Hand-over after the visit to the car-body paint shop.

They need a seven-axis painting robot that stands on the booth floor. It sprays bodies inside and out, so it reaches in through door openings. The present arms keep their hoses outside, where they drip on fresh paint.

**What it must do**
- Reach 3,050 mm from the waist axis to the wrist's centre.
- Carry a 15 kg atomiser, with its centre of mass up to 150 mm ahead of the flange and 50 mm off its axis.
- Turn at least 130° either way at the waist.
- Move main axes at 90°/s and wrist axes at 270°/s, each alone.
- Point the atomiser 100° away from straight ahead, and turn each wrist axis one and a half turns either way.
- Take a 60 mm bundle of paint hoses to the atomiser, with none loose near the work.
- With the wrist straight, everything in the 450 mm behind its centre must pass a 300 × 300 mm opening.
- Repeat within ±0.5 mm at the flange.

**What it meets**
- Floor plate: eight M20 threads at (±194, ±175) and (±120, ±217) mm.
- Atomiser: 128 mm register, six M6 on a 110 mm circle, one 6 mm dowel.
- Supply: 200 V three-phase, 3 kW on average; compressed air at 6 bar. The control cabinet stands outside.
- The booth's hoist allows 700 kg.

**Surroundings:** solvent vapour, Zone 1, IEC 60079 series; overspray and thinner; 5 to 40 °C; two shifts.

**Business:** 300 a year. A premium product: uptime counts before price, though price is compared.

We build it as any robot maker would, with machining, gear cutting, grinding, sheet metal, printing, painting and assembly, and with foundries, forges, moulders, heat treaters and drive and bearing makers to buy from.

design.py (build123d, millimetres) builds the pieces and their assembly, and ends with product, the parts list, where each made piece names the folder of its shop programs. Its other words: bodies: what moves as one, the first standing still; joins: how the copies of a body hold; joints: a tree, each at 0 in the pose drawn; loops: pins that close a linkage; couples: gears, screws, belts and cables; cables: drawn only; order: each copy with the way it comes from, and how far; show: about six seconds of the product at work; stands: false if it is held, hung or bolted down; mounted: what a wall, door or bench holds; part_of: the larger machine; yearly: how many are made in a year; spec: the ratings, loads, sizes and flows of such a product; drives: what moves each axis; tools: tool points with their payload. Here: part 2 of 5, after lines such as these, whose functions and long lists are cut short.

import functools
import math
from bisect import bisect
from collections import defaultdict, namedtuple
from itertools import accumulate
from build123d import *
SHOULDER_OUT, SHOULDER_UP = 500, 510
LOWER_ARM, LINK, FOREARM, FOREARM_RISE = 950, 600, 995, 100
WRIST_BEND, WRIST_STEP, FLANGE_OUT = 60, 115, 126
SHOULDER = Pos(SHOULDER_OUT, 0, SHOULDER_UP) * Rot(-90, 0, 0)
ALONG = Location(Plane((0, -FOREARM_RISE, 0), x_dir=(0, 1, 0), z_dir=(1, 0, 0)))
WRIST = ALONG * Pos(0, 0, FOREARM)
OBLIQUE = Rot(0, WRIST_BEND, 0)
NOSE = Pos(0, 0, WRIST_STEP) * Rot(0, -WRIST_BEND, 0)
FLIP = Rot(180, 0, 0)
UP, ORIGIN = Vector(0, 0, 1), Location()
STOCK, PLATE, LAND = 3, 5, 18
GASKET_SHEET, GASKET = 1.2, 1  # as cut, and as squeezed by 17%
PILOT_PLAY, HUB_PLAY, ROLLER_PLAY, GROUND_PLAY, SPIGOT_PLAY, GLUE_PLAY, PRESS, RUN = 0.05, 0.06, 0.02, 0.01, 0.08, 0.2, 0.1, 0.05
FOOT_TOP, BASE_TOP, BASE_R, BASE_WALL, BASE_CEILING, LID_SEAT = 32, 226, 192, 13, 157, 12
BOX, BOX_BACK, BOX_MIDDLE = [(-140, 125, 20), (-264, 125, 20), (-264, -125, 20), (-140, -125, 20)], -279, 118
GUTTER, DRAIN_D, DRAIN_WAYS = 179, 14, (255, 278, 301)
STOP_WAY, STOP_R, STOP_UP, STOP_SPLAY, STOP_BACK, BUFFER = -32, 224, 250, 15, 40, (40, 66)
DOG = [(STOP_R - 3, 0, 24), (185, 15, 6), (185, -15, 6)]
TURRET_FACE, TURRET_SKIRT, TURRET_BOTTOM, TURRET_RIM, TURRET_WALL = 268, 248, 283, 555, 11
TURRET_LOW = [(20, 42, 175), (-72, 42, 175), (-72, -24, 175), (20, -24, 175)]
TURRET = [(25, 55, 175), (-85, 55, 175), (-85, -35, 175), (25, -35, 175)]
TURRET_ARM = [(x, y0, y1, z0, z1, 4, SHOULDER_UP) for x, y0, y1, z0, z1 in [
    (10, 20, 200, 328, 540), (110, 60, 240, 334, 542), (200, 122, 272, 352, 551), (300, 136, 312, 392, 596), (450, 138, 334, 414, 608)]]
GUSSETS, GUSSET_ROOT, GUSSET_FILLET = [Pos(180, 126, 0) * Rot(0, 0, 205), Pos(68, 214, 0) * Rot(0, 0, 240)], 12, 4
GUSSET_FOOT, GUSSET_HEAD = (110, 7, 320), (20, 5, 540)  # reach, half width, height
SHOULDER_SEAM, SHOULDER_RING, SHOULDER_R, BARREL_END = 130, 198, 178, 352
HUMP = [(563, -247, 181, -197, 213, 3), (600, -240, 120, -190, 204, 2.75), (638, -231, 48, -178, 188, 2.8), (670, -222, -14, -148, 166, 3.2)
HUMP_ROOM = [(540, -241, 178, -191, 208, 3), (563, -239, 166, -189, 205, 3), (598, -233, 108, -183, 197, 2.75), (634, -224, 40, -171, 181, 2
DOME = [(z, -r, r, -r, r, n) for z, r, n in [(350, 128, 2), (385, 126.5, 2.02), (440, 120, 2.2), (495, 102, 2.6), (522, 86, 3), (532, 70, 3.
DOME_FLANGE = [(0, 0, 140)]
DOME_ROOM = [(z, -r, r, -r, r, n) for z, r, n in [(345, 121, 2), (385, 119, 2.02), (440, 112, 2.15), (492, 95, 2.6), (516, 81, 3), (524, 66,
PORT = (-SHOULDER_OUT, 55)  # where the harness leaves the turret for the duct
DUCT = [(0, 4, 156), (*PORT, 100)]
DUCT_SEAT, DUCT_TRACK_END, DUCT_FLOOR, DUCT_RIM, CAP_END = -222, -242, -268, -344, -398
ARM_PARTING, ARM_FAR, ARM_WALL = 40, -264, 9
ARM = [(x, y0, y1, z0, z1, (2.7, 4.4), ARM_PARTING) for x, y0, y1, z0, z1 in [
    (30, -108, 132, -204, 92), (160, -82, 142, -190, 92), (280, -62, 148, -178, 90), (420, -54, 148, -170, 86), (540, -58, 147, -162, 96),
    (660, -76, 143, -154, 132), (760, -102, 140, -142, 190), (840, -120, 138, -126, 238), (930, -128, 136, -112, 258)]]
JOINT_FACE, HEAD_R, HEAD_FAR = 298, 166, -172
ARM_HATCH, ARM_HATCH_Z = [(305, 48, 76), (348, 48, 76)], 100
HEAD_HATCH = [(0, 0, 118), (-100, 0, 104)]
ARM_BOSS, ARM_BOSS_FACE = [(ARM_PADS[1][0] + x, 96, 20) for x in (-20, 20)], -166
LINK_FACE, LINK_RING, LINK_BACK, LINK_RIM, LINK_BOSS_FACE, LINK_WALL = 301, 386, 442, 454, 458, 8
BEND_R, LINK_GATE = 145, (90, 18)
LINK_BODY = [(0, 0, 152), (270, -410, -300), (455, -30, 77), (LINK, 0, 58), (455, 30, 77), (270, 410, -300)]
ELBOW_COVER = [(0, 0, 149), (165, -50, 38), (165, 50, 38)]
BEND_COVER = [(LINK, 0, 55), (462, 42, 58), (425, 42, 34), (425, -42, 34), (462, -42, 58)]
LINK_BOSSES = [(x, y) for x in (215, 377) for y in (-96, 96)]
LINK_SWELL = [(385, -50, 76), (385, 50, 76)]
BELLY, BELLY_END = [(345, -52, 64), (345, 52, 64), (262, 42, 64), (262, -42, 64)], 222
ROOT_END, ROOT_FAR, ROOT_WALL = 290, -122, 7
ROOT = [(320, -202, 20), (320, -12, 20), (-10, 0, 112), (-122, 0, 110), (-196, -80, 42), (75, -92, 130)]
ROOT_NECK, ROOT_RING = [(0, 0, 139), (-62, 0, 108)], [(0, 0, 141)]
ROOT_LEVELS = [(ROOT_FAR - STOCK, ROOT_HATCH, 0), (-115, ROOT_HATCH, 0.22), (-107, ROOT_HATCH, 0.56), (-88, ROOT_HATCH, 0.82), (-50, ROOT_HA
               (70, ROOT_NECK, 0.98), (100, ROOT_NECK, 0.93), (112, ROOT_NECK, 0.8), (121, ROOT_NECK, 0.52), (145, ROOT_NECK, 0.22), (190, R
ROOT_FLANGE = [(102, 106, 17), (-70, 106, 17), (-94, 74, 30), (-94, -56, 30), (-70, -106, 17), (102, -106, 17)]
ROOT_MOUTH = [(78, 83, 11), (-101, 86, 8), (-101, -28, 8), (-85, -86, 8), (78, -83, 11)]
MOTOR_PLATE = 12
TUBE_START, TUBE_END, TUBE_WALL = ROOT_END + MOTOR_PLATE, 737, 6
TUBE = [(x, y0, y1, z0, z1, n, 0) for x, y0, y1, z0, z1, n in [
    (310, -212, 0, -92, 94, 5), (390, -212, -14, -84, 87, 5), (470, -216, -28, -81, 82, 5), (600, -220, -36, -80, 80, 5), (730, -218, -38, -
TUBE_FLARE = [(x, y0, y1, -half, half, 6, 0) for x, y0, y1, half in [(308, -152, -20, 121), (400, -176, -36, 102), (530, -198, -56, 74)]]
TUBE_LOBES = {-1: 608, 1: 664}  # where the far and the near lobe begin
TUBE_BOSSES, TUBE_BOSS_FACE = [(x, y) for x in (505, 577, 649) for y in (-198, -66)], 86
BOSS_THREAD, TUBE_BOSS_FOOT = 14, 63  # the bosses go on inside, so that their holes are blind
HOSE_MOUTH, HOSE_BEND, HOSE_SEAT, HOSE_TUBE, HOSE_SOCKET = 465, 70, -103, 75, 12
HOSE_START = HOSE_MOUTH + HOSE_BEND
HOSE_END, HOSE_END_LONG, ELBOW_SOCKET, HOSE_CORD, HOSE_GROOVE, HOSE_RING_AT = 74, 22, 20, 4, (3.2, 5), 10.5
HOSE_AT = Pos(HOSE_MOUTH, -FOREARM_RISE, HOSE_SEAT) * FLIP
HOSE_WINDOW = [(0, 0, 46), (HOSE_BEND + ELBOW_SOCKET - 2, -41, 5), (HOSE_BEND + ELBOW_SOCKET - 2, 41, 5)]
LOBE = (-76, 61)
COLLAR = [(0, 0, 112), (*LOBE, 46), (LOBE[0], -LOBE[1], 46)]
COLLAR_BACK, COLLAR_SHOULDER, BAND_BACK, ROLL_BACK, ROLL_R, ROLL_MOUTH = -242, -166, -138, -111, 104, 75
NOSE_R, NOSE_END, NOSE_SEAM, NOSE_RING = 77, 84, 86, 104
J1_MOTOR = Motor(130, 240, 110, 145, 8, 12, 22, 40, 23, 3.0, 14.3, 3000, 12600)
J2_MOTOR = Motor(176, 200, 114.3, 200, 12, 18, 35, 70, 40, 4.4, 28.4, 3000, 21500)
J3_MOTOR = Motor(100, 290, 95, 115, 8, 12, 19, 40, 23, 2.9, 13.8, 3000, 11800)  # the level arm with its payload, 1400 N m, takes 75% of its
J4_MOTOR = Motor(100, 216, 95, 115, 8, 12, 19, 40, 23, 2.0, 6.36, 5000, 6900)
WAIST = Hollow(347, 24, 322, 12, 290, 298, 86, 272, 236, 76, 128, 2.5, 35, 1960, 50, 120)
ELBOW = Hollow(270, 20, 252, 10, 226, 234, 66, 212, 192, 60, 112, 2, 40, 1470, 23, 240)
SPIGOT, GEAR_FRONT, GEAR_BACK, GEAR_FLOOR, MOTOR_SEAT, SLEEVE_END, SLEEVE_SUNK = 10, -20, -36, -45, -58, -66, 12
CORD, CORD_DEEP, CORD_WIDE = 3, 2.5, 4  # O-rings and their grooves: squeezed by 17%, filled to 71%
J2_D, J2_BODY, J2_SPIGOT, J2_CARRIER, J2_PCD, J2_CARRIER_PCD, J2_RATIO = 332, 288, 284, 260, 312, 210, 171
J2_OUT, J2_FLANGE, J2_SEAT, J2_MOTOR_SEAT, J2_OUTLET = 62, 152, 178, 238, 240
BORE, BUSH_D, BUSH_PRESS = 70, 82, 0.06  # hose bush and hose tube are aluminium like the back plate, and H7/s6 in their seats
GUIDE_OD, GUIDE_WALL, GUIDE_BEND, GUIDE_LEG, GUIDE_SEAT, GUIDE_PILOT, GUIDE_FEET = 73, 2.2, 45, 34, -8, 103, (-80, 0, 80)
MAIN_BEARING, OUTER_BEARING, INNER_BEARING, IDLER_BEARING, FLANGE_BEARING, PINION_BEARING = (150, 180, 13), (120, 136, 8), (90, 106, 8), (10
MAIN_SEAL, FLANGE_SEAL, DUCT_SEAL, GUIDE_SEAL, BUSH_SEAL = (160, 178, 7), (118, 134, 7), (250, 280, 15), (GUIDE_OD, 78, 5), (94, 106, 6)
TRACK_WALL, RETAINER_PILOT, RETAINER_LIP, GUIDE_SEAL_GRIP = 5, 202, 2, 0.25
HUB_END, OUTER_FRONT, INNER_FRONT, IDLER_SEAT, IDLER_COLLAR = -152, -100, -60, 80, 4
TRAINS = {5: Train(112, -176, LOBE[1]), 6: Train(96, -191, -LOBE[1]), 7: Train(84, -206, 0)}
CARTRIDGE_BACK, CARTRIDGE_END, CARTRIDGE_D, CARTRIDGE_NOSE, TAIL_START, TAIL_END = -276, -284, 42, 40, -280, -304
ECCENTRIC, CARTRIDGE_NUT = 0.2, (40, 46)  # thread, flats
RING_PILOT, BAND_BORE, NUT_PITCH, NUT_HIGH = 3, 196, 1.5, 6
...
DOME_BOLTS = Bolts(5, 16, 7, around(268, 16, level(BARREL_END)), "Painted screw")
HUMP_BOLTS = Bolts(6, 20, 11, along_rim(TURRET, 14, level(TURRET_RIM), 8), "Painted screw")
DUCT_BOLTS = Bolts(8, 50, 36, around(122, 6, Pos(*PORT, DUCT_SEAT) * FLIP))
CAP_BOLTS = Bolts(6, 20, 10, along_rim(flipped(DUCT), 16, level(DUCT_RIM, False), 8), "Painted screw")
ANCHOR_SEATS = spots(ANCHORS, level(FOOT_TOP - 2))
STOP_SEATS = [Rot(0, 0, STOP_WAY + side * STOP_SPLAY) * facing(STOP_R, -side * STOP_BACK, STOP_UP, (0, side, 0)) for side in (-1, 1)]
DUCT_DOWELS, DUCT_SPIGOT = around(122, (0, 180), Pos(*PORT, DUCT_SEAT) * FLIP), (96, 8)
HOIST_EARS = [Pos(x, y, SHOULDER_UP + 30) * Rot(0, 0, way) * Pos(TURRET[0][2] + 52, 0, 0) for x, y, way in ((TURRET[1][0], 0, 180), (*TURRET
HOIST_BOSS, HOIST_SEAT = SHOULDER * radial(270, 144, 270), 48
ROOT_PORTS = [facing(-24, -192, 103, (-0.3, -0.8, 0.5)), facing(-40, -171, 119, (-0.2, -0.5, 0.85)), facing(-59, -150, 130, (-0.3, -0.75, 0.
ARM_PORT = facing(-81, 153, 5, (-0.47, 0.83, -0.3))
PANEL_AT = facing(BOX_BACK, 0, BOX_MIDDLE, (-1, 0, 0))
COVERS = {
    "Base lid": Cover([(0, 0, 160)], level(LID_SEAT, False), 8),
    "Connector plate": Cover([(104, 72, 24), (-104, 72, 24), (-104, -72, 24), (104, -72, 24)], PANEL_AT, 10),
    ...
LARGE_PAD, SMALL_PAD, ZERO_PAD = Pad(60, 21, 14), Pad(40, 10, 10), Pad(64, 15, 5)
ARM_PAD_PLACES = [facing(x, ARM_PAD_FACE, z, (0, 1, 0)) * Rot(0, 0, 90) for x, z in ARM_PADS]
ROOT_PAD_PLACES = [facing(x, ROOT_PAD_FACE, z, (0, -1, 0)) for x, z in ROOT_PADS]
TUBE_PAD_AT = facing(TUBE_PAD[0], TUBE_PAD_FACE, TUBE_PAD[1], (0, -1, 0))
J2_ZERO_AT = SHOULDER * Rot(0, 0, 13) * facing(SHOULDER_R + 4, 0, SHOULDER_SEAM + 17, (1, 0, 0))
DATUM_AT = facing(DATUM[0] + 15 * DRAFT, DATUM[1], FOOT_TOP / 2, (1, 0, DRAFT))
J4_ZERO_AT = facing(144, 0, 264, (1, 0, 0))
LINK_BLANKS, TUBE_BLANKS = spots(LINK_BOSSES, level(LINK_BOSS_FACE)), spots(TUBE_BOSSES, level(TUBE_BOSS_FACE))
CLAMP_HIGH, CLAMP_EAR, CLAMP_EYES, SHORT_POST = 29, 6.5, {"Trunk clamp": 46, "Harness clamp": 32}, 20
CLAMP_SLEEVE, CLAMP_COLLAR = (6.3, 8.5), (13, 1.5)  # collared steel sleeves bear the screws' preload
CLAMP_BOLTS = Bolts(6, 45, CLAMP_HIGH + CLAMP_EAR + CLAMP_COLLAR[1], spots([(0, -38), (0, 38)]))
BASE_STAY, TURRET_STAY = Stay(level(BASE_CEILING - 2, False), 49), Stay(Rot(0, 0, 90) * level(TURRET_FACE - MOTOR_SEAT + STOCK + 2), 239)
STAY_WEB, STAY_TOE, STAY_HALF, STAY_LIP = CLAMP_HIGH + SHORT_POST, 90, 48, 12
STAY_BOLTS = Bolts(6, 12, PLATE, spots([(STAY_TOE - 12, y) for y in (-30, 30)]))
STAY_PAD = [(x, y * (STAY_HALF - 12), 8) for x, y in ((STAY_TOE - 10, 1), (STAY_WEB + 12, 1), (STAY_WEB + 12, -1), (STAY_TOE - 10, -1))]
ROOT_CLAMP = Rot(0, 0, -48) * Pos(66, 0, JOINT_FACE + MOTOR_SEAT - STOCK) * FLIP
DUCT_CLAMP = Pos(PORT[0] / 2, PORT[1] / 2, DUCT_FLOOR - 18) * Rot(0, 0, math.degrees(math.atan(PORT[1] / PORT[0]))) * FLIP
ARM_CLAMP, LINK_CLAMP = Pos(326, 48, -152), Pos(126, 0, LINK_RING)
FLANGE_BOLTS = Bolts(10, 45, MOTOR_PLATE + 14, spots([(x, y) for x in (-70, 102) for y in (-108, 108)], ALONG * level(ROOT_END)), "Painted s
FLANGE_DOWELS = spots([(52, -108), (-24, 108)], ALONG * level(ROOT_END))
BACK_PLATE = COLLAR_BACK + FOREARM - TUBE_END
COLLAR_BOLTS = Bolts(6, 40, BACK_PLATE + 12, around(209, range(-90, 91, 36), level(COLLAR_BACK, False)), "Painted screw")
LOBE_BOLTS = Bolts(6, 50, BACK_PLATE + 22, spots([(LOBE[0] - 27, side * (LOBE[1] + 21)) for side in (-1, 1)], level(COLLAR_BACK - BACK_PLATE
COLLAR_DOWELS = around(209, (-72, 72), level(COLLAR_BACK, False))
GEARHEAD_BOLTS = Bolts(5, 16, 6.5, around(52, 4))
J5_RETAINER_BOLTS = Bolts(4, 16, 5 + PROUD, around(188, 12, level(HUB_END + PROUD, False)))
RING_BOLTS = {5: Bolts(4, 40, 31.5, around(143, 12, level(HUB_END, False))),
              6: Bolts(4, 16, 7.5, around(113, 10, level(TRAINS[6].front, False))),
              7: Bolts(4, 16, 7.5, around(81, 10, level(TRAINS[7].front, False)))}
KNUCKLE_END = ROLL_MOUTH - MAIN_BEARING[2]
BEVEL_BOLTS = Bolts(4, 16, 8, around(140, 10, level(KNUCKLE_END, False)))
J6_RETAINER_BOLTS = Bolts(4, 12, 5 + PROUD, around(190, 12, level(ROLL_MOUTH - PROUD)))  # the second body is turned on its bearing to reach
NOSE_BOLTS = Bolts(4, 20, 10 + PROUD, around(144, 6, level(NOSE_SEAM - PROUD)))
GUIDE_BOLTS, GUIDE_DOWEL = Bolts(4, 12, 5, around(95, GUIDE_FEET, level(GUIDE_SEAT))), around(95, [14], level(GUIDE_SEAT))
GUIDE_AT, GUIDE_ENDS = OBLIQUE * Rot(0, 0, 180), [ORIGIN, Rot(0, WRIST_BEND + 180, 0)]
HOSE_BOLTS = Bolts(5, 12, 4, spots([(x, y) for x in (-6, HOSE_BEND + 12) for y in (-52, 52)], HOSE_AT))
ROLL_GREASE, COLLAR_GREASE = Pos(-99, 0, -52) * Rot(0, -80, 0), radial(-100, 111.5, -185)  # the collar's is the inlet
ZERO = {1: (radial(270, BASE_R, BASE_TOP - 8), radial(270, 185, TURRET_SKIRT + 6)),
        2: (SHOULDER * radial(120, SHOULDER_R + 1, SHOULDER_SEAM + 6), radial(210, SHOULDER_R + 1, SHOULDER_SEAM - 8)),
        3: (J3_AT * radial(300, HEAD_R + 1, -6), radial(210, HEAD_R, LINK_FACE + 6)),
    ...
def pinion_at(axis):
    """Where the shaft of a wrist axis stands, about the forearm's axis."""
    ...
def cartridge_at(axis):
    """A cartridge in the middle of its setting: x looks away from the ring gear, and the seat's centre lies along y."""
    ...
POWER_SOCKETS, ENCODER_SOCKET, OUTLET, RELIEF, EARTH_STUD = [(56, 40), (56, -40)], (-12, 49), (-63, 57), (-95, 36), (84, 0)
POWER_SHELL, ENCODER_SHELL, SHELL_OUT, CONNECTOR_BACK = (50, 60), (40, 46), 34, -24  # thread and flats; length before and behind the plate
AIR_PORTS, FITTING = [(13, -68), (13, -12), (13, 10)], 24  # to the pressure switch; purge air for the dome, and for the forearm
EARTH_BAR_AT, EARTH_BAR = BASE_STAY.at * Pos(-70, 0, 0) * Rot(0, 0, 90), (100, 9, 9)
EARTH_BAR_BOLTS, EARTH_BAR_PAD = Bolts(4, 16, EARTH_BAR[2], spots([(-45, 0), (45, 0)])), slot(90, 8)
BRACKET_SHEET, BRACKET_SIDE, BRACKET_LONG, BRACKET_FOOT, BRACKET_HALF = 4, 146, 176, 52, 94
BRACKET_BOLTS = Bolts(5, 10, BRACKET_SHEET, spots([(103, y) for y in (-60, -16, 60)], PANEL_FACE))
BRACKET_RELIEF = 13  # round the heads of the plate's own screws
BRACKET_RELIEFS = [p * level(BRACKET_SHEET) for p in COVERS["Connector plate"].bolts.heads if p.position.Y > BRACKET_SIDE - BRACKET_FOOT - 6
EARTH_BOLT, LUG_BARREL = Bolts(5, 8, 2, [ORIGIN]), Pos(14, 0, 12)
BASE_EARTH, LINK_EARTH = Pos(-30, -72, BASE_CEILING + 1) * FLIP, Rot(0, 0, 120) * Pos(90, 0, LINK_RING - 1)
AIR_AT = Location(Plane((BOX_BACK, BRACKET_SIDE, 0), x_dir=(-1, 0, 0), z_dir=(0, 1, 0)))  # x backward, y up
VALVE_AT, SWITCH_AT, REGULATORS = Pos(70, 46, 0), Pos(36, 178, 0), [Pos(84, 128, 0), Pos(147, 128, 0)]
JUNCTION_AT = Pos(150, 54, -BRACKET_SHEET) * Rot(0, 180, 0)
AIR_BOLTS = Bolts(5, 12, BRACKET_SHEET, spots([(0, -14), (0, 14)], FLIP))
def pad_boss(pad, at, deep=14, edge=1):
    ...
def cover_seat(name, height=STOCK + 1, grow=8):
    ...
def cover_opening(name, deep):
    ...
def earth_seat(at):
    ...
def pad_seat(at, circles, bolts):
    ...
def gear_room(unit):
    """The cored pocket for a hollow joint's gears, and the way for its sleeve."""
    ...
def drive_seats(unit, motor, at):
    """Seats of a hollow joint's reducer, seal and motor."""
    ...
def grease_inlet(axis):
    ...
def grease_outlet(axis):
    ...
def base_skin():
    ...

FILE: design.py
@functools.cache
def base_room():
    inside, floor = BASE_R - BASE_WALL + 2, TURRET_FACE - WAIST.length + 4
    with BuildPart() as room:
        add(prism([*BOX, (0, 0, 20)], 22, BASE_TOP - 5 - BASE_WALL, -BASE_WALL))
        add(rod(2 * BASE_R, BASE_CEILING - 10, BASE_TOP), mode=Mode.SUBTRACT)
        add(turned((0, -20), (142, -20), (142, 34), (inside, 34, 10), (inside, BASE_CEILING, 14), (45, BASE_CEILING), (45, floor), (WAIST.carrier / 2 + 3, floor),
                   (inside - 3, GUTTER, 5), (inside - 2, 250), (0, 250)))
        add(cover_opening("Connector plate", 30))
        add([BASE_STAY.at * mound(STAY_PAD, -4, STOCK), EARTH_BAR_AT * mound(EARTH_BAR_PAD, -4, STOCK)], mode=Mode.SUBTRACT)
        add(Rot(0, 0, STOP_WAY) * prism([(186, 70, 6), (166, 30, 8), (166, -30, 8), (186, -70, 6)], GUTTER - 5, BASE_TOP + 1), mode=Mode.SUBTRACT)  # backs the stop's lug
    return room.part


def make_base():
    with BuildPart() as base:
        add(base_skin())
        add(base_room(), mode=Mode.SUBTRACT)
        face_off(level(0, False), [(170, 195, 60), (-250, 195, 60), (-250, -195, 60), (170, -195, 60)])
        bore(COVERS["Base lid"].at, 324, LID_SEAT)
        tap_for(COVERS["Base lid"].bolts)
        bore(level(TURRET_FACE - WAIST.length), WAIST.carrier + SPIGOT_PLAY, 5)
        clear_for(carrier_bolts(WAIST).on(J1_AT), 3)
        spot_face(ANCHOR_SEATS, 40, 4)
        drill(ANCHOR_SEATS, 22, FOOT_TOP)
        cover_seat("Connector plate", grow=45)
        earth_seat(BASE_EARTH)
        tap(STOP_SEATS, 10, 14)
        pad_seat(BASE_STAY.at, STAY_PAD, STAY_BOLTS)
        pad_seat(EARTH_BAR_AT, EARTH_BAR_PAD, EARTH_BAR_BOLTS)
        drill([radial(way, BASE_R + 2, GUTTER + DRAIN_D / 2 - 1) for way in DRAIN_WAYS], DRAIN_D, 23, in_jig=True)
        grease_outlet(1)
        zero_mark(ZERO[1][0])
        tap_for(SMALL_PAD.bolts(DATUM_AT))
    return base.part


def turret_tub(wall, bottom, top):
    with BuildPart() as tub:
        add(Solid.make_loft([outline(TURRET_LOW, -wall, bottom), outline(TURRET, -wall, SHOULDER_UP), outline(TURRET, -wall - 1, top)], ruled=True))
        fillet(tub.edges().group_by(Axis.Z)[0], 8 if wall else 30)
    return tub.part


@functools.cache
def turret_skin():
    with BuildPart() as skin:
        add(blended(turret_tub(0, TURRET_BOTTOM, TURRET_RIM + STOCK), Rot(0, 0, STOP_WAY + 180) * mound(DOG, 316, BASE_TOP + 2, edge=3), 8))
        add(turned((0, TURRET_SKIRT), (184, TURRET_SKIRT), (186, 330), (0, 330)))
        add(body(TURRET_ARM))
        add(SHOULDER * Rot(0, 0, -90) * turned((0, SHOULDER_SEAM - STOCK), (SHOULDER_R, SHOULDER_SEAM - STOCK), (SHOULDER_R, SHOULDER_RING, 5), (145, SHOULDER_RING + 3), (140, BARREL_END + STOCK), (0, BARREL_END + STOCK)))
        add(SHOULDER * rod(156, DUCT_SEAT - STOCK, -150, *PORT))
        ear = [(0, 0, 22), (-54, 28, 5), (-54, -28, 5)]
        add([at * mound(ear, SHOULDER_UP - at.position.Z, tip, edge=edge) for at in HOIST_EARS for tip, edge in ((STOCK, 0), (-42, 2))])
        add(HOIST_BOSS * mound([(0, 0, 21)], -8, 2.5, slope=0.3))
        add(pad_boss(ZERO_PAD, J2_ZERO_AT))
    return skin.part


def gusset(grow=0):
    return Solid.make_loft([outline([(-GUSSET_ROOT, 0, half), (reach - half, 0, half)], grow, z) for reach, half, z in (GUSSET_FOOT, GUSSET_HEAD)], ruled=True)


@functools.cache
def turret_room():
    with BuildPart() as tub:
        add(turret_tub(TURRET_WALL, TURRET_FACE - MOTOR_SEAT + STOCK, TURRET_RIM - 20))
        for at in GUSSETS:
            add(at * gusset(), mode=Mode.SUBTRACT)
            fillet(tub.edges(Select.NEW), GUSSET_FILLET)
    with BuildPart() as room:
        add(body(TURRET_ARM, TURRET_WALL))
        add([at * gusset(GUSSET_FILLET / 4) for at in GUSSETS], mode=Mode.SUBTRACT)
        add(SHOULDER * turned((0, 100), (SHOULDER_R + 2, 100), (SHOULDER_R + 2, 202), (140, 202), (140, J2_MOTOR_SEAT + STOCK + 2), (0, J2_MOTOR_SEAT + STOCK + 2)), mode=Mode.SUBTRACT)
        add(tub.part)
        add(prism(TURRET, TURRET_RIM - 25, TURRET_RIM + 12, -LAND))
        add(J1_AT * gear_room(WAIST))
        add(rod(WAIST.d - 2, TURRET_SKIRT - 12, TURRET_FACE - STOCK))
        add(SHOULDER * turned((0, 115), (J2_D / 2 - 2, 115), (J2_D / 2 - 2, J2_SEAT - STOCK), (J2_SPIGOT / 2 - STOCK, J2_SEAT - STOCK), (J2_SPIGOT / 2 - STOCK, 187), (128, 194), (128, 214, 5), (54, 214),
                              (54, J2_MOTOR_SEAT + STOCK), (131, J2_MOTOR_SEAT + STOCK), (130, 325), (122, 334), (122, BARREL_END + 12), (0, BARREL_END + 12)))
        add(SHOULDER * rod(84, DUCT_SEAT - 12, -140, *PORT))
        add([TURRET_STAY.at * mound(STAY_PAD, -4, STOCK), HOIST_BOSS * prism([(0, 0, 17), (0, -32, 17)], -38, 0)], mode=Mode.SUBTRACT)
    return room.part


def make_turret():
    with BuildPart() as turret:
        add(turret_skin())
        add(turret_room(), mode=Mode.SUBTRACT)
        bore(J1_AT, WAIST.d + 3, TURRET_FACE - TURRET_SKIRT + 1)
        drive_seats(WAIST, J1_MOTOR, J1_AT)
        pocket(level(TURRET_RIM), TURRET, STOCK + 4, 7)
        tap_for(HUMP_BOLTS)
        inward = SHOULDER * level(SHOULDER_SEAM, False)
        face_off(inward, [(0, 0, SHOULDER_R + 8)])
        seat(inward, J2_D + 2, J2_SEAT - SHOULDER_SEAM)
        seat(SHOULDER * level(J2_SEAT, False), J2_SPIGOT, SPIGOT + 1)
        clear_for(J2_CASE_BOLTS.on(SHOULDER), 6, from_behind=True)
        face_off(SHOULDER * level(BARREL_END), DOME_FLANGE, 2 * STOCK + 1)
        tap_for(DOME_BOLTS.on(SHOULDER))
        pocket(SHOULDER * level(J2_MOTOR_SEAT), square(J2_MOTOR.frame + 8, 40), STOCK + 1)
        seat(SHOULDER * level(J2_MOTOR_SEAT), J2_MOTOR.pilot, 25)
        tap_for(motor_bolts(J2_MOTOR).on(SHOULDER * J2_MOTOR_AT), through=24)
        port = SHOULDER * Pos(*PORT, DUCT_SEAT) * FLIP
        face_off(port, [(0, 0, 78)])
        bore(port * level(-CORD_DEEP), DUCT_SPIGOT[0] + 2 * CORD_WIDE, CORD_DEEP)
        bore(port * level(-DUCT_SPIGOT[1] - 1), DUCT_SPIGOT[0], DUCT_SPIGOT[1] + 1)
        ream_on_mill([SHOULDER * p for p in DUCT_DOWELS], 8, 13)
        tap_for(DUCT_BOLTS.on(SHOULDER))
        tap_for(ZERO_PAD.bolts(J2_ZERO_AT))
        pad_seat(TURRET_STAY.at, STAY_PAD, STAY_BOLTS)
        for at in (*HOIST_EARS, HOIST_BOSS):
            bore(at, HOIST_SEAT, STOCK + 1)
            tap([at], 16, 26)
        grease_inlet(1)
        grease_inlet(2)
        zero_mark(ZERO[1][1], ZERO[2][0])
    return turret.part


@functools.cache
def hump_skin():
    with BuildPart() as skin:
        add(mound(TURRET, TURRET_RIM + GASKET - STOCK, TURRET_RIM + 13, grow=3, edge=3))
        add(body(HUMP, upright=True))
    return skin.part


def hump_room():
    return body(HUMP_ROOM, upright=True)


def make_turret_cover():
    with BuildPart() as hump:
        add(hump_skin())
        add(hump_room(), mode=Mode.SUBTRACT)
        face_off(level(TURRET_RIM + GASKET, False), flipped(TURRET), grow=12)
        clear_for(HUMP_BOLTS, 30)
    return hump.part


def dome_skin():
    return body(DOME, upright=True) + mound(DOME_FLANGE, DOME[0][0], BARREL_END + 9, edge=2)


def dome_room():
    return body(DOME_ROOM, upright=True)


def make_motor_dome():
    with BuildPart() as dome:
        add(dome_skin())
        add(dome_room(), mode=Mode.SUBTRACT)
        face_off(level(BARREL_END + GASKET, False), DOME_FLANGE)
        clear_for(DOME_BOLTS, 4)
    return dome.part


@functools.cache
def duct_skin():
    with BuildPart() as skin:
        add(mound(DUCT, DUCT_RIM - STOCK, DUCT_FLOOR, edge=6))
        add(Rot(0, 0, 62) * mound([(152, y, 14) for y in (-14, 14)], DUCT_RIM - STOCK, DUCT_FLOOR - 14, edge=8))  # lug under the rim
        add(mound([(*PORT, 76)], DUCT_FLOOR - 1, DUCT_SEAT + DUCT_SPIGOT[1] + STOCK))
        add(mound([(0, 0, DUCT_SEAL[0] / 2 - TRACK_WALL + STOCK)], DUCT_FLOOR - 1, ARM_FAR + 17 + STOCK))
    return skin.part


@functools.cache
def duct_room():
    with BuildPart() as room:
        add(mound(DUCT, DUCT_RIM + 20, DUCT_FLOOR - 9, grow=-8, edge=5))
        add(DUCT_CLAMP * mound(slot(76, 13, True), -12, 0, slope=0.1), mode=Mode.SUBTRACT)
        add([prism(DUCT, DUCT_RIM - 12, DUCT_RIM + 25, -16), rod(222, DUCT_FLOOR - 20, ARM_FAR + 32), rod(80, DUCT_FLOOR - 20, DUCT_SEAT + 20, *PORT)])
    return room.part


def make_cable_duct():
    with BuildPart() as duct:
        add(duct_skin())
        add(duct_room(), mode=Mode.SUBTRACT)
        face_off(level(DUCT_RIM, False), flipped(DUCT), grow=12)
        tap_for(CAP_BOLTS)
        face_off(Pos(*PORT, DUCT_SEAT + DUCT_SPIGOT[1]), [(0, 0, 76)])
        spigot(Pos(*PORT, DUCT_SEAT), DUCT_SPIGOT[0] - 0.2, 160, DUCT_SPIGOT[1])
        ream_on_mill([p * FLIP for p in DUCT_DOWELS], 8, 13)
        clear_for(DUCT_BOLTS, 22)
        face_off(level(ARM_FAR + 17), [(0, 0, 128)])
        spigot(level(DUCT_FLOOR + 1), DUCT_SEAL[0] - 2 * TRACK_WALL, 256, ARM_FAR + 16 - DUCT_FLOOR)
        tap_for(CLAMP_BOLTS.on(DUCT_CLAMP))
    return duct.part


@functools.cache
def cap_skin():
    with BuildPart() as skin:
        add(mound(DUCT, DUCT_RIM - GASKET + STOCK, DUCT_RIM - 12, grow=1, edge=3))
        add(mound(DUCT, DUCT_RIM - 10, CAP_END, grow=-27, edge=34, slope=0.3))
    return skin.part


def cap_room():
    return mound(DUCT, DUCT_RIM + 10, CAP_END + 7, grow=-32, edge=27, slope=0.25)


def make_shoulder_cap():
    with BuildPart() as cap:
        add(cap_skin())
        add(cap_room(), mode=Mode.SUBTRACT)
        face_off(level(DUCT_RIM - GASKET), DUCT)
        clear_for(CAP_BOLTS, 6)
    return cap.part


@functools.cache
def arm_skin():
    shoulder = turned((0, ARM_FAR - STOCK), (157, ARM_FAR - STOCK), (162, -30, 80), (SHOULDER_R + 1, 25, 30), (SHOULDER_R + 2, ARM_PARTING), (SHOULDER_R, SHOULDER_SEAM + 1), (0, SHOULDER_SEAM + 1))
    head = turned((0, HEAD_FAR + 4), (HEAD_R + 1, HEAD_FAR + 4, 48), (HEAD_R + 5.5, ARM_PARTING), (HEAD_R, JOINT_FACE + STOCK), (0, JOINT_FACE + STOCK))
    with BuildPart() as skin:
        add(blended(blended(body(ARM), Rot(0, 0, 180) * shoulder, 28), Pos(LOWER_ARM, 0, 0) * head, 28))
        add(mound(ARM_HATCH, ARM_PARTING + 5, ARM_HATCH_Z + STOCK, grow=2, slope=0.12))
        add(Pos(LOWER_ARM, 0, 0) * mound(HEAD_HATCH, -40, HEAD_FAR - STOCK, grow=1))
        add(mound(ARM_BOSS, -100, ARM_BOSS_FACE, edge=6, slope=0.15))  # boss on the far side
        add(mound([(212, y, 13) for y in (22, 62)], ARM_PARTING + 20, ARM_HATCH_Z + 14, edge=6, slope=0.06))  # lug below the cover
        add([pad_boss(LARGE_PAD, at, 24) for at in ARM_PAD_PLACES])
    return skin.part


@functools.cache
def arm_room():
    floor, bulkhead = J2_OUT - 25, JOINT_FACE + MOTOR_SEAT - STOCK
    with BuildPart() as room:
        add(body(ARM, ARM_WALL))
        add([rod(2 * SHOULDER_R, floor - 2, 200), rod(400, bulkhead - 2, 300, LOWER_ARM)], mode=Mode.SUBTRACT)
        add(Rot(0, 0, 180) * turned((0, ARM_FAR - 12), (135, ARM_FAR - 12), (135, ARM_FAR + 22), (149, ARM_FAR + 36), (152, floor, 14), (70, floor), (70, floor + 9), (0, floor + 9)))
        add(Pos(LOWER_ARM, 0, 0) * turned((0, HEAD_FAR + 20), (HEAD_R - 7, HEAD_FAR + 20, 36), (HEAD_R - 4, ARM_PARTING + 4), (HEAD_R - 6.5, bulkhead), (0, bulkhead)))
        add([cover_opening("Arm cover", 60), cover_opening("Head cover", 120), J3_AT * gear_room(ELBOW)])
        add(mound(ARM_BOSS, -100, ARM_BOSS_FACE + ARM_WALL, grow=-ARM_WALL, edge=4, slope=0.15))  # boss and pads are cored out from inside
        add([at * mound(LARGE_PAD.circles, -34, -14.5, grow=-5, edge=4, slope=0.2) for at in ARM_PAD_PLACES])
        add(ARM_CLAMP * mound(slot(76, 13, True), -22, 0, slope=0.1), mode=Mode.SUBTRACT)
    return room.part


def arm_cup():
    """The room round the shoulder reducer."""
    return turned((0, J2_OUT - 6), (70, J2_OUT - 6), (78, J2_OUT + 4), (SHOULDER_R - 12, J2_OUT + 4, 8), (SHOULDER_R - 9, SHOULDER_SEAM + 12), (0, SHOULDER_SEAM + 12))

def make_lower_arm():
    with BuildPart() as arm:
        add(arm_skin())
        add([arm_room(), arm_cup()], mode=Mode.SUBTRACT)
        face_off(level(SHOULDER_SEAM - 2), [(0, 0, SHOULDER_R)], grow=3)
        bore(level(J2_OUT), J2_CARRIER + SPIGOT_PLAY, 5)
        face_off(level(ARM_FAR, False), [(0, 0, 157)])
        seat(level(ARM_FAR, False), DUCT_SEAL[1], DUCT_SEAL[2])
        clear_for(J2_CARRIER_BOLTS, 3)
        face_off(J3_AT, [(0, 0, HEAD_R)])
        cover_seat("Head cover")
        drive_seats(ELBOW, J3_MOTOR, J3_AT)
        pocket(COVERS["Arm cover"].at, ARM_HATCH, STOCK + 1, 2.5)
        tap_for(COVERS["Arm cover"].bolts)
        tap_for(CLAMP_BOLTS.on(ARM_CLAMP))
        grease_outlet(2)
        grease_inlet(3)
        drill([ARM_PORT], 9, 6, countersink=20)
        plug_holes([ARM_PORT * level(-3)], 24)
        zero_mark(ZERO[2][1], ZERO[3][0])
        for at in ARM_PAD_PLACES:
            tap_for(LARGE_PAD.bolts(at))
        pocket(Pos(-SHOULDER_R - 11.5, 0, ARM_PARTING - 16), slot(36, 11, True), 76)  # where the gate was
    return arm.part


@functools.cache
def link_skin():
    parting = LINK_FACE - STOCK
    with BuildPart() as skin:
        add(mound(LINK_BODY, parting, LINK_BACK, edge=2))
        add(mound([(0, 0, HEAD_R - 2)], parting, LINK_RING - 10, edge=8))
        add(mound([(LINK, 0, BEND_R)], parting, LINK_RING, edge=8))
        add(mound(LINK_SWELL, parting, LINK_RING + 22, edge=24))
        add([mound(cover, LINK_BACK - 4, LINK_RIM + STOCK, grow=0.5) for cover in (ELBOW_COVER, BEND_COVER)])
        add([mound([(x, y, 12)], LINK_BACK - 20, LINK_BOSS_FACE + STOCK) for x, y in LINK_BOSSES])
        add(mound(BELLY, parting, BELLY_END, edge=36))
        ridge = mound(slot(280, 17, True), LINK_RING - 10, LINK_RING + 28, edge=15)
        add(Pos(LINK - 42, 0, 0) * (ridge & mound(square(240, 5), LINK_RING - 12, LINK_RING + 30)))  # lugs on both sides of the bend cover
        add(Rot(0, 0, ELBOW.outlet) * mound([(HEAD_R - 30, 0, 12), (HEAD_R - 4, -7, 5), (HEAD_R - 4, 7, 5)], parting, LINK_RING, edge=2))  # boss of J3's grease outlet
        add(mound([(LINK + BEND_R - 2, 0, 8)], parting, LINK_FACE + 42, edge=2))  # rib across the ring
    return skin.part


@functools.cache
def link_room():
    with BuildPart() as room:
        add(prism(LINK_BODY, LINK_FACE + LINK_WALL - STOCK, LINK_BACK - LINK_WALL, -LINK_WALL))
        add(mound(BELLY, LINK_FACE + 20, BELLY_END + LINK_WALL, grow=-LINK_WALL - 3, edge=27))
        add([rod(2 * HEAD_R - 34, 200, LINK_RING), rod(2 * BEND_R + 2, 200, LINK_RING, LINK)], mode=Mode.SUBTRACT)
        add([cover_opening("Elbow cover", 30), cover_opening("Bend cover", 30)])
        floor = JOINT_FACE + ELBOW.length - 4
        with Locations((0, 0, 0), (LINK, 0, 0)):
            add(turned((0, LINK_FACE - 15), (ELBOW.d / 2 + 3, LINK_FACE - 15), (ELBOW.d / 2 + 3, floor, 10), (39, floor), (39, LINK_RING + 5), (0, LINK_RING + 5)))
    return room.part


def make_short_link():
    with BuildPart() as link:
        add(link_skin())
        add(link_room(), mode=Mode.SUBTRACT)
        pocket(Pos(10 - HEAD_R, 0, LINK_FACE - 1) * FLIP, slot(LINK_GATE[0], 22, True), LINK_GATE[1])  # where the gate was
        for axis, x, r, bolts in ((3, 0, HEAD_R, J3_CARRIER_BOLTS), (4, LINK, BEND_R, J4_CARRIER_BOLTS)):
            bore(Pos(x, 0, LINK_FACE) * FLIP, 2 * r + 44, STOCK + 1)
            bore(Pos(x, 0, JOINT_FACE + ELBOW.length) * FLIP, ELBOW.carrier + SPIGOT_PLAY, 5)
            clear_for(bolts, 3)
            grease_outlet(axis)
        for name in ("Elbow cover", "Bend cover"):
            pocket(COVERS[name].at, COVERS[name].circles, STOCK + 1, 2)
            tap_for(COVERS[name].bolts)
        spot_face(LINK_BLANKS, 26, STOCK + 1)
        tap(LINK_BLANKS, 8, BOSS_THREAD)
        tap_for(CLAMP_BOLTS.on(LINK_CLAMP))
        earth_seat(LINK_EARTH)
        zero_mark(ZERO[3][1], ZERO[4][0])
    return link.part


@functools.cache
def root_skin():
    with BuildPart() as skin:
        add(flowing(ROOT, ROOT_LEVELS))
        split(bisect_by=Plane.YZ.offset(ROOT_END - 14), keep=Keep.BOTTOM)
        add(ALONG * mound(ROOT_FLANGE, ROOT_END + STOCK, ROOT_END - 32, edge=6))
        add([*(pad_boss(SMALL_PAD, at, 11, edge=0) for at in ROOT_PAD_PLACES), pad_boss(ZERO_PAD, J4_ZERO_AT, 16, edge=0)])
        add([at * turned((0, -8), (11, -8), (9, 0, -1), (0, 0)) for at in ROOT_PORTS])
    return skin.part


@functools.cache
def root_room():
    with BuildPart() as room:
        add(flowing(ROOT, ROOT_LEVELS, ROOT_WALL))
        add(Pos(ROOT_END - 34 - 300, 0, 0) * prism(square(600, 10), ROOT_FAR + 19, JOINT_FACE + MOTOR_SEAT - STOCK), mode=Mode.INTERSECT)
        add([ALONG * prism(ROOT_MOUTH, ROOT_END - 60, ROOT_END + 12), cover_opening("Root cover", 40), J4_AT * gear_room(ELBOW)])
        add([pad_boss(SMALL_PAD, at, 14.5, edge=0) for at in ROOT_PAD_PLACES], mode=Mode.SUBTRACT)
    return room.part


def make_forearm_root():
    with BuildPart() as root:
        add(root_skin())
        add(root_room(), mode=Mode.SUBTRACT)
        face_off(J4_AT, ROOT_RING)
        cover_seat("Root cover", grow=30)
        drive_seats(ELBOW, J4_MOTOR, J4_AT)
        face_off(ALONG * level(ROOT_END), ROOT_FLANGE, 2 * STOCK + 1)
        tap_for(FLANGE_BOLTS)
        ream(FLANGE_DOWELS, 8, 12)
        for at in ROOT_PAD_PLACES:
            tap_for(SMALL_PAD.bolts(at))
        tap_for(ZERO_PAD.bolts(J4_ZERO_AT))
        tap_for(CLAMP_BOLTS.on(ROOT_CLAMP))
        grease_inlet(4)
        plug_holes(ROOT_PORTS, 22, 20, countersink=11)
        zero_mark(ZERO[4][1])
    return root.part


@functools.cache
def tube_skin():
    with BuildPart() as skin:
        add([body(TUBE), body(TUBE_FLARE)])
        add(ALONG * mound(ROOT_FLANGE, TUBE_START - STOCK, TUBE_START + 14, edge=3))
        add(ALONG * mound(COLLAR, TUBE_END + STOCK, TUBE_END - 12, edge=3))
        add([ALONG * mound([(LOBE[0], side * LOBE[1], 42)], TUBE_END - 6, back, edge=22) for side, back in TUBE_LOBES.items()])
        add([mound([(x, y, 10)], 40, TUBE_BOSS_FACE + 2) for x, y in TUBE_BOSSES])
        add([pad_boss(SMALL_PAD, TUBE_PAD_AT, 10), HOSE_AT * mound(HOSE_WINDOW, -46, STOCK, grow=12)])
    return skin.part


@functools.cache
def tube_room():
    with BuildPart() as room:
        add(body([(TUBE_START - 14, *TUBE[0][1:]), *TUBE[1:-1], (TUBE_END + 14, *TUBE[-1][1:])], TUBE_WALL))
        add([ALONG * pinion_at(axis) * turned((0, 660), (13, 660), (24, 690), (24, TUBE_END - 12), (28, TUBE_END - 7), (28, TUBE_END + 12), (0, TUBE_END + 12)) for axis in (5, 6)])
        add(body([(TUBE_START + 18, -156, -23, -117, 117, 6, 0), *TUBE_FLARE[1:]], TUBE_WALL + 1))
        add(HOSE_AT * prism(HOSE_WINDOW, -63, 22))
        r, back, front = 34, TUBE_LOBES[-1] + 8, TUBE_END - 22
        add(ALONG * Pos(LOBE[0], -LOBE[1], 0) * turned((0, back), (r, back, 14), (r, front, 6), (0, front)))  # the far lobe is cored out
        add(pad_boss(SMALL_PAD, TUBE_PAD_AT, 14.5), mode=Mode.SUBTRACT)
        add([mound([(x, y, 9)], TUBE_BOSS_FACE, TUBE_BOSS_FOOT, edge=2) for x, y in TUBE_BOSSES], mode=Mode.SUBTRACT)
    return room.part


def make_forearm_tube():
    with BuildPart() as tube:
        add(tube_skin())
        add(tube_room(), mode=Mode.SUBTRACT)
        face_off(ALONG * level(TUBE_START, False), flipped(ROOT_FLANGE), 2 * STOCK + 1)
        clear_for(FLANGE_BOLTS, from_behind=True)
        ream([p * level(MOTOR_PLATE, False) for p in FLANGE_DOWELS], 8, 9)
        face_off(ALONG * level(TUBE_END), COLLAR, 2 * STOCK + 1)
        clear_for(COLLAR_BOLTS.on(WRIST), from_behind=True)
        tap_for(LOBE_BOLTS.on(WRIST))
        ream([WRIST * p * level(BACK_PLATE, False) for p in COLLAR_DOWELS], 6, 14)
        pocket(HOSE_AT, HOSE_WINDOW, STOCK + 1, 14)
        tap_for(HOSE_BOLTS)
        spot_face(TUBE_BLANKS, 22, 3)
        tap(TUBE_BLANKS, 8, BOSS_THREAD)
        tap_for(SMALL_PAD.bolts(TUBE_PAD_AT))
    return tube.part


@functools.cache
def collar_skin():
    with BuildPart() as skin:
        add(mound(COLLAR, COLLAR_BACK - STOCK, ROLL_BACK + 2, grow=-2.7))
        add(turned((0, COLLAR_BACK - 12), (150, COLLAR_BACK - 12), (150, COLLAR_SHOULDER - 6), (103, BAND_BACK - 1), (101, ROLL_BACK + 12), (0, ROLL_BACK + 12)), mode=Mode.INTERSECT)
    return skin.part


@functools.cache
def collar_room():
    with BuildPart() as room:
        add(turned((0, COLLAR_BACK - 12), (95, COLLAR_BACK - 12), (95, HUB_END - STOCK), (81, HUB_END - STOCK), (81, ROLL_BACK + 12), (0, ROLL_BACK + 12)))
        add(prism([(-50, 40, 30), (LOBE[0], LOBE[1], 25), (-82, 0, 25), (LOBE[0], -LOBE[1], 25), (-60, -LOBE[1], 25.5), (-45, -40, 30)], COLLAR_BACK - 12, COLLAR_SHOULDER + 4))
    return room.part


def make_wrist_collar():
    with BuildPart() as collar:
        add(collar_skin())
        add(collar_room(), mode=Mode.SUBTRACT)
        face_off(level(COLLAR_BACK, False), COLLAR)
        floor = level(HUB_END + PROUD, False)
        bore(floor, 196, HUB_END + PROUD - COLLAR_BACK)
        seat(floor, MAIN_BEARING[1] + ROLLER_PLAY, MAIN_BEARING[2] - PROUD, ground=True)
        tap_for(J5_RETAINER_BOLTS)
        tap_for(COLLAR_BOLTS)
        ream(COLLAR_DOWELS, 6, 8)
        front = level(ROLL_BACK - 1)
        face_off(front, [(0, 0, 101)])
        bore(level(BAND_BACK - 2), 168, ROLL_BACK - BAND_BACK + 1)
        seat(front, MAIN_SEAL[1], MAIN_SEAL[2])
        spigot(level(BAND_BACK), BAND_BORE - GLUE_PLAY, 212, ROLL_BACK - 1 - BAND_BACK)
        clear_for(LOBE_BOLTS, 66)
        plug_holes([COLLAR_GREASE], 16)
    return collar.part


def roll_bend(stations):
    """A loft of circles (share of the way, radius) round the bend of the first wrist body."""
    start, end = Vector(0, 0, ROLL_BACK - STOCK), (OBLIQUE * Pos(0, 0, ROLL_MOUTH + STOCK)).position
    return Solid.make_loft([Wire.make_circle(r, Plane(Pos(start * (1 - k) ** 2 + end * k * k) * Rot(0, WRIST_BEND * k, 0))) for k, r in stations])


@functools.cache
def roll_skin():
    return roll_bend([(k / 6, ROLL_R) for k in range(7)]) + rod(MAIN_BEARING[0] + 2 * STOCK, HUB_END - STOCK, ROLL_BACK)


@functools.cache
def roll_room():
    with BuildPart() as room:
        add(roll_bend([(0.09, 92), (0.27, 95), (0.45, 95), (0.63, 93), (0.8, 88)]))
        add(rod(MAIN_BEARING[0], ROLL_BACK, OUTER_FRONT + 14), mode=Mode.SUBTRACT)  # backs the shoulder of the outer sleeve's bearing
        add(OBLIQUE * rod(260, KNUCKLE_END - 8, ROLL_MOUTH), mode=Mode.SUBTRACT)  # and that of the J6 bearing, all round
        add([rod(125, HUB_END - 15, -70), OBLIQUE * rod(164, 20, ROLL_MOUTH + 15)])
        lug = prism([(47, -10, 6), (94, -10, 6), (94, 10, 6), (47, 10, 6)], GUIDE_SEAT - 13, GUIDE_SEAT + 4)
        add([GUIDE_AT * Pos(x, 0, 0) * Rot(0, 0, angle) * lug for x, angle in ((3, -90), (0, 0), (3, 90))], mode=Mode.SUBTRACT)
    return room.part


def guide_seat(at):
    bore(at * level(GUIDE_SEAT), GUIDE_PILOT, 4)
    tap_for(GUIDE_BOLTS.on(at))
    ream([at * p for p in GUIDE_DOWEL], 3, 7)


def make_first_wrist_body():
    with BuildPart() as roll:
        add(roll_skin())
        add(roll_room(), mode=Mode.SUBTRACT)
        end = level(HUB_END, False)
        face_off(end, [(0, 0, 81)], 2 * STOCK + 1)
        spigot(level(ROLL_BACK, False), MAIN_BEARING[0] - GROUND_PLAY, 2 * ROLL_R + 6, ROLL_BACK - HUB_END, ground=True)
        bore(level(-82, False), 131, -82 - HUB_END)
        seat(end, OUTER_BEARING[1], OUTER_FRONT - HUB_END, ground=True)
        tap_for(RING_BOLTS[5])
        mouth = OBLIQUE * level(ROLL_MOUTH - PROUD)
        face_off(mouth, [(0, 0, ROLL_R)])
        bore(OBLIQUE * level(53), 168, ROLL_MOUTH - 53)
        seat(mouth, MAIN_BEARING[1] + ROLLER_PLAY, MAIN_BEARING[2] - PROUD, ground=True)
        spigot(mouth * level(-RETAINER_LIP - 0.5), RETAINER_PILOT - SPIGOT_PLAY, 2 * ROLL_R + 6, RETAINER_LIP + 0.5)
        tap_for(J6_RETAINER_BOLTS.on(OBLIQUE))
        guide_seat(GUIDE_AT)
        plug_holes([ROLL_GREASE], 14)
        zero_mark(ZERO[5][1])
    return roll.part


@functools.cache
def knuckle_skin():
    with BuildPart() as skin:
        add(NOSE * Rot(0, 0, 180) * turned((0, -60), (42, -60, 40), (NOSE_R, 30, 150), (NOSE_R, NOSE_SEAM + STOCK), (0, NOSE_SEAM + STOCK)))
        split(bisect_by=Plane.XY.offset(ROLL_MOUTH + 13))
        add(turned((0, KNUCKLE_END - STOCK), (81, KNUCKLE_END - STOCK), (81, 92, 3), (50, 114), (0, 114)))
    return skin.part


@functools.cache
def knuckle_room():
    with BuildPart() as room:
        add(turned((0, 45), (52, 45), (52, 97), (42, 105), (42, WRIST_STEP + 42, 41), (0, WRIST_STEP + 42)))
        add(NOSE * turned((0, GUIDE_SEAT + STOCK), (49, GUIDE_SEAT + STOCK), (49, 69), (61, 69), (61, NOSE_END + 15), (0, NOSE_END + 15)))
    return room.part


def make_second_wrist_body():
    with BuildPart() as knuckle:
        add(knuckle_skin())
        add(knuckle_room(), mode=Mode.SUBTRACT)
        end = level(KNUCKLE_END, False)
        face_off(end, [(0, 0, 81)], 2 * STOCK + 1)
        spigot(level(ROLL_MOUTH + 11, False), MAIN_BEARING[0] - GROUND_PLAY, 166, MAIN_BEARING[2] + 11, ground=True)
        bore(level(IDLER_SEAT + 8, False), 111, IDLER_SEAT + 8 - KNUCKLE_END)
        seat(end, IDLER_BEARING[1], IDLER_SEAT - KNUCKLE_END)
        tap_for(BEVEL_BOLTS)
        face = NOSE_SEAM - PROUD
        face_off(NOSE * level(face), [(0, 0, NOSE_R)])
        bore(NOSE * level(65), 128, face - 65)
        bore(NOSE * level(GUIDE_SEAT + 4), GUIDE_PILOT + 2, 61 - GUIDE_SEAT)
        seat(NOSE * level(face), FLANGE_BEARING[1] + ROLLER_PLAY, face - NOSE_END + FLANGE_BEARING[2], ground=True)
        tap_for(NOSE_BOLTS.on(NOSE))
        guide_seat(NOSE)
        zero_mark(ZERO[6][1])
    return knuckle.part


# ---------------------------------------------------------------- plates and gaskets
def flat(circles, thick, holes, land=0):
    """A piece cut from sheet; holes are (places, diameter), and land leaves only a rim of that width."""
    with BuildPart() as plate:
        with BuildSketch() as blank:
            add(Face(outline(circles), [outline(circles, -land)] if land else []))
            for places, d in holes:
                with Locations(*(p.position for p in places)):
                    Circle(d / 2, mode=Mode.SUBTRACT)
        extrude(blank.sketch, amount=thick, dir=UP)
    return plate.part


def cover_plate(name, holes=()):
    cover = COVERS[name]
    return flat(cover.circles, PLATE, [(along_rim(cover.circles, cover.count), THREADS[6][1]), *holes])


def cover_gasket(name):
    cover = COVERS[name]
    return flat(cover.circles, GASKET_SHEET, [(along_rim(cover.circles, cover.count), THREADS[6][1])], LAND)


def pad_plate(pad):
    return flat(pad.circles, 3, [(pad.bolts(ORIGIN).places, THREADS[5][1])])


def make_base_lid():
    return cover_plate("Base lid")


def make_arm_cover():
    return cover_plate("Arm cover")


def make_head_cover():
    return cover_plate("Head cover")


def make_elbow_cover():
    return cover_plate("Elbow cover")


def make_bend_cover():
    return cover_plate("Bend cover")


def make_base_lid_gasket():
    return cover_gasket("Base lid")


def make_connector_plate_gasket():
    return cover_gasket("Connector plate")


def make_arm_cover_gasket():
    return cover_gasket("Arm cover")


def make_head_cover_gasket():
    return cover_gasket("Head cover")


def make_elbow_cover_gasket():
    return cover_gasket("Elbow cover")


def make_bend_cover_gasket():
    return cover_gasket("Bend cover")


def make_root_cover_gasket():
    return cover_gasket("Root cover")


def make_turret_cover_gasket():
    return flat(TURRET, GASKET_SHEET, [(along_rim(TURRET, len(HUMP_BOLTS.places), inset=8), THREADS[6][1])], LAND)


def make_motor_dome_gasket():
    return flat([(0, 0, 139.5)], GASKET_SHEET, [(DOME_BOLTS.on(level(-BARREL_END)).places, THREADS[5][1])], 17)


def make_shoulder_cap_gasket():
    return flat(flipped(DUCT), GASKET_SHEET, [(along_rim(flipped(DUCT), len(CAP_BOLTS.places), inset=8), THREADS[6][1])], 16)


def make_large_pad():
    return pad_plate(LARGE_PAD)


def make_small_pad():
    return pad_plate(SMALL_PAD)


def make_zero_plate():
    return pad_plate(ZERO_PAD)


def make_root_cover():
    return cover_plate("Root cover")


def connector_plate_blank():
    return cover_plate("Connector plate", [(spots(POWER_SOCKETS), POWER_SHELL[0] + 0.5), (spots([ENCODER_SOCKET]), ENCODER_SHELL[0] + 0.5)])


def make_connector_plate():
    top = level(PLATE)
    with BuildPart() as plate:
        add(connector_plate_blank())
        tap(spots(AIR_PORTS, top), 10, PLATE + 2, 1)
        tap(spots([OUTLET, RELIEF], top), 22, PLATE + 3, 1.5)
        tap(spots([EARTH_STUD], top), EARTH_BOLT.m, PLATE + 2)
        tap_for(BRACKET_BOLTS.on(level(-GASKET)), through=PLATE)
    return plate.part


def stay_clamp(stay):
    """The seat of a clamp's posts on its stay."""
    return facing(STAY_WEB, 0, stay.high, (-1, 0, 0)) * Rot(0, 0, 90)


def angle_stay(stay):
    t, x, top = PLATE, STAY_WEB, stay.high + STAY_LIP
    with BuildPart() as part:
        with BuildSketch(Plane.XZ) as angle:
            Polygon((x, 0), (STAY_TOE, 0), (STAY_TOE, t), (x + t, t), (x + t, top), (x, top), align=None)
            fillet(angle.vertices().sort_by_distance((x, 0, 0))[0], 2 * t)
            fillet(angle.vertices().sort_by_distance((x + t, t, 0))[0], t)
        extrude(amount=STAY_HALF, both=True)
        pierce(STAY_BOLTS.heads, THREADS[6][1], t)
        tap_for(CLAMP_BOLTS.on(stay_clamp(stay)), through=t)
    return part.part


def make_base_stay():
    return angle_stay(BASE_STAY)


def make_turret_stay():
    return angle_stay(TURRET_STAY)


def bracket_holes():
    """Screw holes of the air bracket's foot and of its web, about the base."""
    return BRACKET_BOLTS.on(PANEL_AT).heads, [p for at in (VALVE_AT, SWITCH_AT, JUNCTION_AT, *REGULATORS) for p in AIR_BOLTS.on(AIR_AT * at).heads]


def make_air_bracket():
    t, x, y = BRACKET_SHEET, BOX_BACK - GASKET - PLATE, BRACKET_SIDE
    with BuildPart() as bracket:
        with BuildSketch(Plane.XY.offset(BOX_MIDDLE - BRACKET_HALF)) as angle:
            Polygon((x, y), (x - BRACKET_LONG, y), (x - BRACKET_LONG, y - t), (x - t, y - t), (x - t, y - BRACKET_FOOT), (x, y - BRACKET_FOOT), align=None)
            fillet(angle.vertices().sort_by_distance((x, y, 0))[0], 2 * t)
            fillet(angle.vertices().sort_by_distance((x - t, y - t, 0))[0], t)
        extrude(amount=2 * BRACKET_HALF)
        foot, web = bracket_holes()
        pierce(foot, THREADS[5][1], t)
        pierce(BRACKET_RELIEFS, BRACKET_RELIEF, t)
        pierce(web, THREADS[5][1], t)
    return bracket.part


def motor_plate_blank():
    return flat(ROOT_FLANGE, MOTOR_PLATE, [])


def make_motor_plate():
    own, top = level(-ROOT_END) * ALONG.inverse(), level(MOTOR_PLATE)
    with BuildPart() as plate:
        add(motor_plate_blank())
        drill([top * own * p for p in FLANGE_BOLTS.places], THREADS[10][1], MOTOR_PLATE)
        ream([top * own * p for p in FLANGE_DOWELS], 8, MOTOR_PLATE)
        for axis in TRAINS:
            bore(pinion_at(axis) * level(-0.5), 40, MOTOR_PLATE + 0.5)
            clear_for(GEARHEAD_BOLTS.on(pinion_at(axis)), MOTOR_PLATE - GEARHEAD_BOLTS.grip)
    return plate.part


def back_plate_blank():
    return flat(COLLAR, BACK_PLATE, [])

def make_wrist_back_plate():
    top = level(BACK_PLATE)
    plan = lambda places: [Pos(p.position.X, p.position.Y, BACK_PLATE) for p in places]
    with BuildPart() as plate:
        add(back_plate_blank())
        drill(plan(COLLAR_BOLTS.places + LOBE_BOLTS.places), THREADS[6][1], BACK_PLATE)
        ream(plan(COLLAR_DOWELS), 6, BACK_PLATE)
        seat(top, BUSH_D, BACK_PLATE + 0.5)
        for axis in TRAINS:
            seat(cartridge_at(axis) * Pos(0, ECCENTRIC, BACK_PLATE), CARTRIDGE_D, BACK_PLATE + 0.5)
    return plate.part


def clamp_half(name, cap):
    r, high = CLAMP_EYES[name] / 2, CLAMP_EAR if cap else CLAMP_HIGH
    with BuildPart() as half:
        with BuildSketch(Plane.YZ):
            with Locations((0, CLAMP_HIGH)):
                if cap:
                    Circle(r + CLAMP_EAR)
                    Rectangle(90, 90, align=(Align.CENTER, Align.MAX), mode=Mode.SUBTRACT)
                Rectangle(90, high, align=(Align.CENTER, Align.MIN if cap else Align.MAX))
                Circle(r, mode=Mode.SUBTRACT)
        extrude(amount=10, both=True)
        pierce(CLAMP_BOLTS.heads, CLAMP_SLEEVE[1] + 0.3, CLAMP_BOLTS.grip)
    return half.part


def make_harness_clamp():
    return clamp_half("Harness clamp", False)


def make_harness_clamp_cap():
    return clamp_half("Harness clamp", True)


def make_trunk_clamp():
    return clamp_half("Trunk clamp", False)


def make_trunk_clamp_cap():
    return clamp_half("Trunk clamp", True)


def guide_bend(d, leg):
    """A round bar along a hose guide's middle: two legs and the arc between them."""
    entry, tangent = GUIDE_ENDS[1], GUIDE_BEND * math.tan(math.radians(WRIST_BEND / 2))
    with BuildPart() as bar:
        with BuildSketch(Plane.XY.offset(tangent)):
            Circle(d / 2)
        revolve(axis=Axis((-GUIDE_BEND, 0, tangent), (0, 1, 0)), revolution_arc=WRIST_BEND)
        add([rod(d, tangent, leg), entry * rod(d, tangent, leg)])
    return bar.part


def guide_skin():
    """As cast, with 1 of stock on ends, seats, feet and rim."""
    top = GUIDE_SEAT + GUIDE_BOLTS.grip
    with BuildPart() as skin:
        add(rod(GUIDE_PILOT + 2, GUIDE_SEAT + 0.5, top))
        split(bisect_by=Plane.YZ.offset(-18))
        add([p * rod(9, -1, 1) for p in GUIDE_BOLTS.places])
        add(guide_bend(BORE + 2 * GUIDE_WALL, GUIDE_LEG + 1))
    return skin.part


def make_hose_guide():
    with BuildPart() as guide:
        add(guide_skin())
        add(guide_bend(BORE, GUIDE_LEG + 2), mode=Mode.SUBTRACT)
        for end in GUIDE_ENDS:
            bore(end * level(GUIDE_LEG), GUIDE_OD + 8, 1.5)
            spigot(end * level(GUIDE_LEG - GUIDE_SEAL[2]), GUIDE_OD, GUIDE_OD + 6, GUIDE_SEAL[2])
        spigot(level(GUIDE_SEAT - 1.5), GUIDE_PILOT - PILOT_PLAY, GUIDE_PILOT + 6, GUIDE_BOLTS.grip + 2, lead=False)
        spot_face([p * FLIP for p in GUIDE_BOLTS.places], 10, 1.5)
        clear_for(GUIDE_BOLTS)
        drill([p * level(GUIDE_BOLTS.grip) for p in GUIDE_DOWEL], 3.1, GUIDE_BOLTS.grip)
    return guide.part


def make_hose_elbow():
    socket = ALONG * level(HOSE_START)
    with BuildPart() as elbow:
        with BuildSketch(Plane.XY.offset(-HOSE_BEND)):
            with Locations((HOSE_MOUTH, -FOREARM_RISE)):
                Circle(HOSE_TUBE / 2)
                Circle(BORE / 2, mode=Mode.SUBTRACT)
        revolve(axis=Axis((HOSE_START, 0, -HOSE_BEND), (0, 1, 0)), revolution_arc=90)
        r, floor, top, deep = HOSE_END / 2 + 0.3, HOSE_END / 2 + HOSE_GROOVE[0], HOSE_BOLTS.grip, HOSE_SEAT + HOSE_BEND
        near, far = (HOSE_RING_AT + side * HOSE_GROOVE[1] / 2 for side in (-1, 1))
        add(socket * turned((BORE / 2, 0), (floor + 3, 0), (floor + 3, ELBOW_SOCKET), (r + 2, ELBOW_SOCKET), (r, ELBOW_SOCKET - 4), (r, far), (floor, far), (floor, near), (r, near), (r, 2), (BORE / 2, 2)))
        add([HOSE_AT * prism(HOSE_WINDOW, 0, top, 11), HOSE_AT * rod(HOSE_TUBE, deep, 0)])
        add(HOSE_AT * turned((0, deep), (BORE / 2, deep), (BORE / 2, top, 5), (BORE, top), (BORE, top + 1), (0, top + 1)), mode=Mode.SUBTRACT)
        pierce(HOSE_BOLTS.heads, THREADS[5][1], top)
    return elbow.part
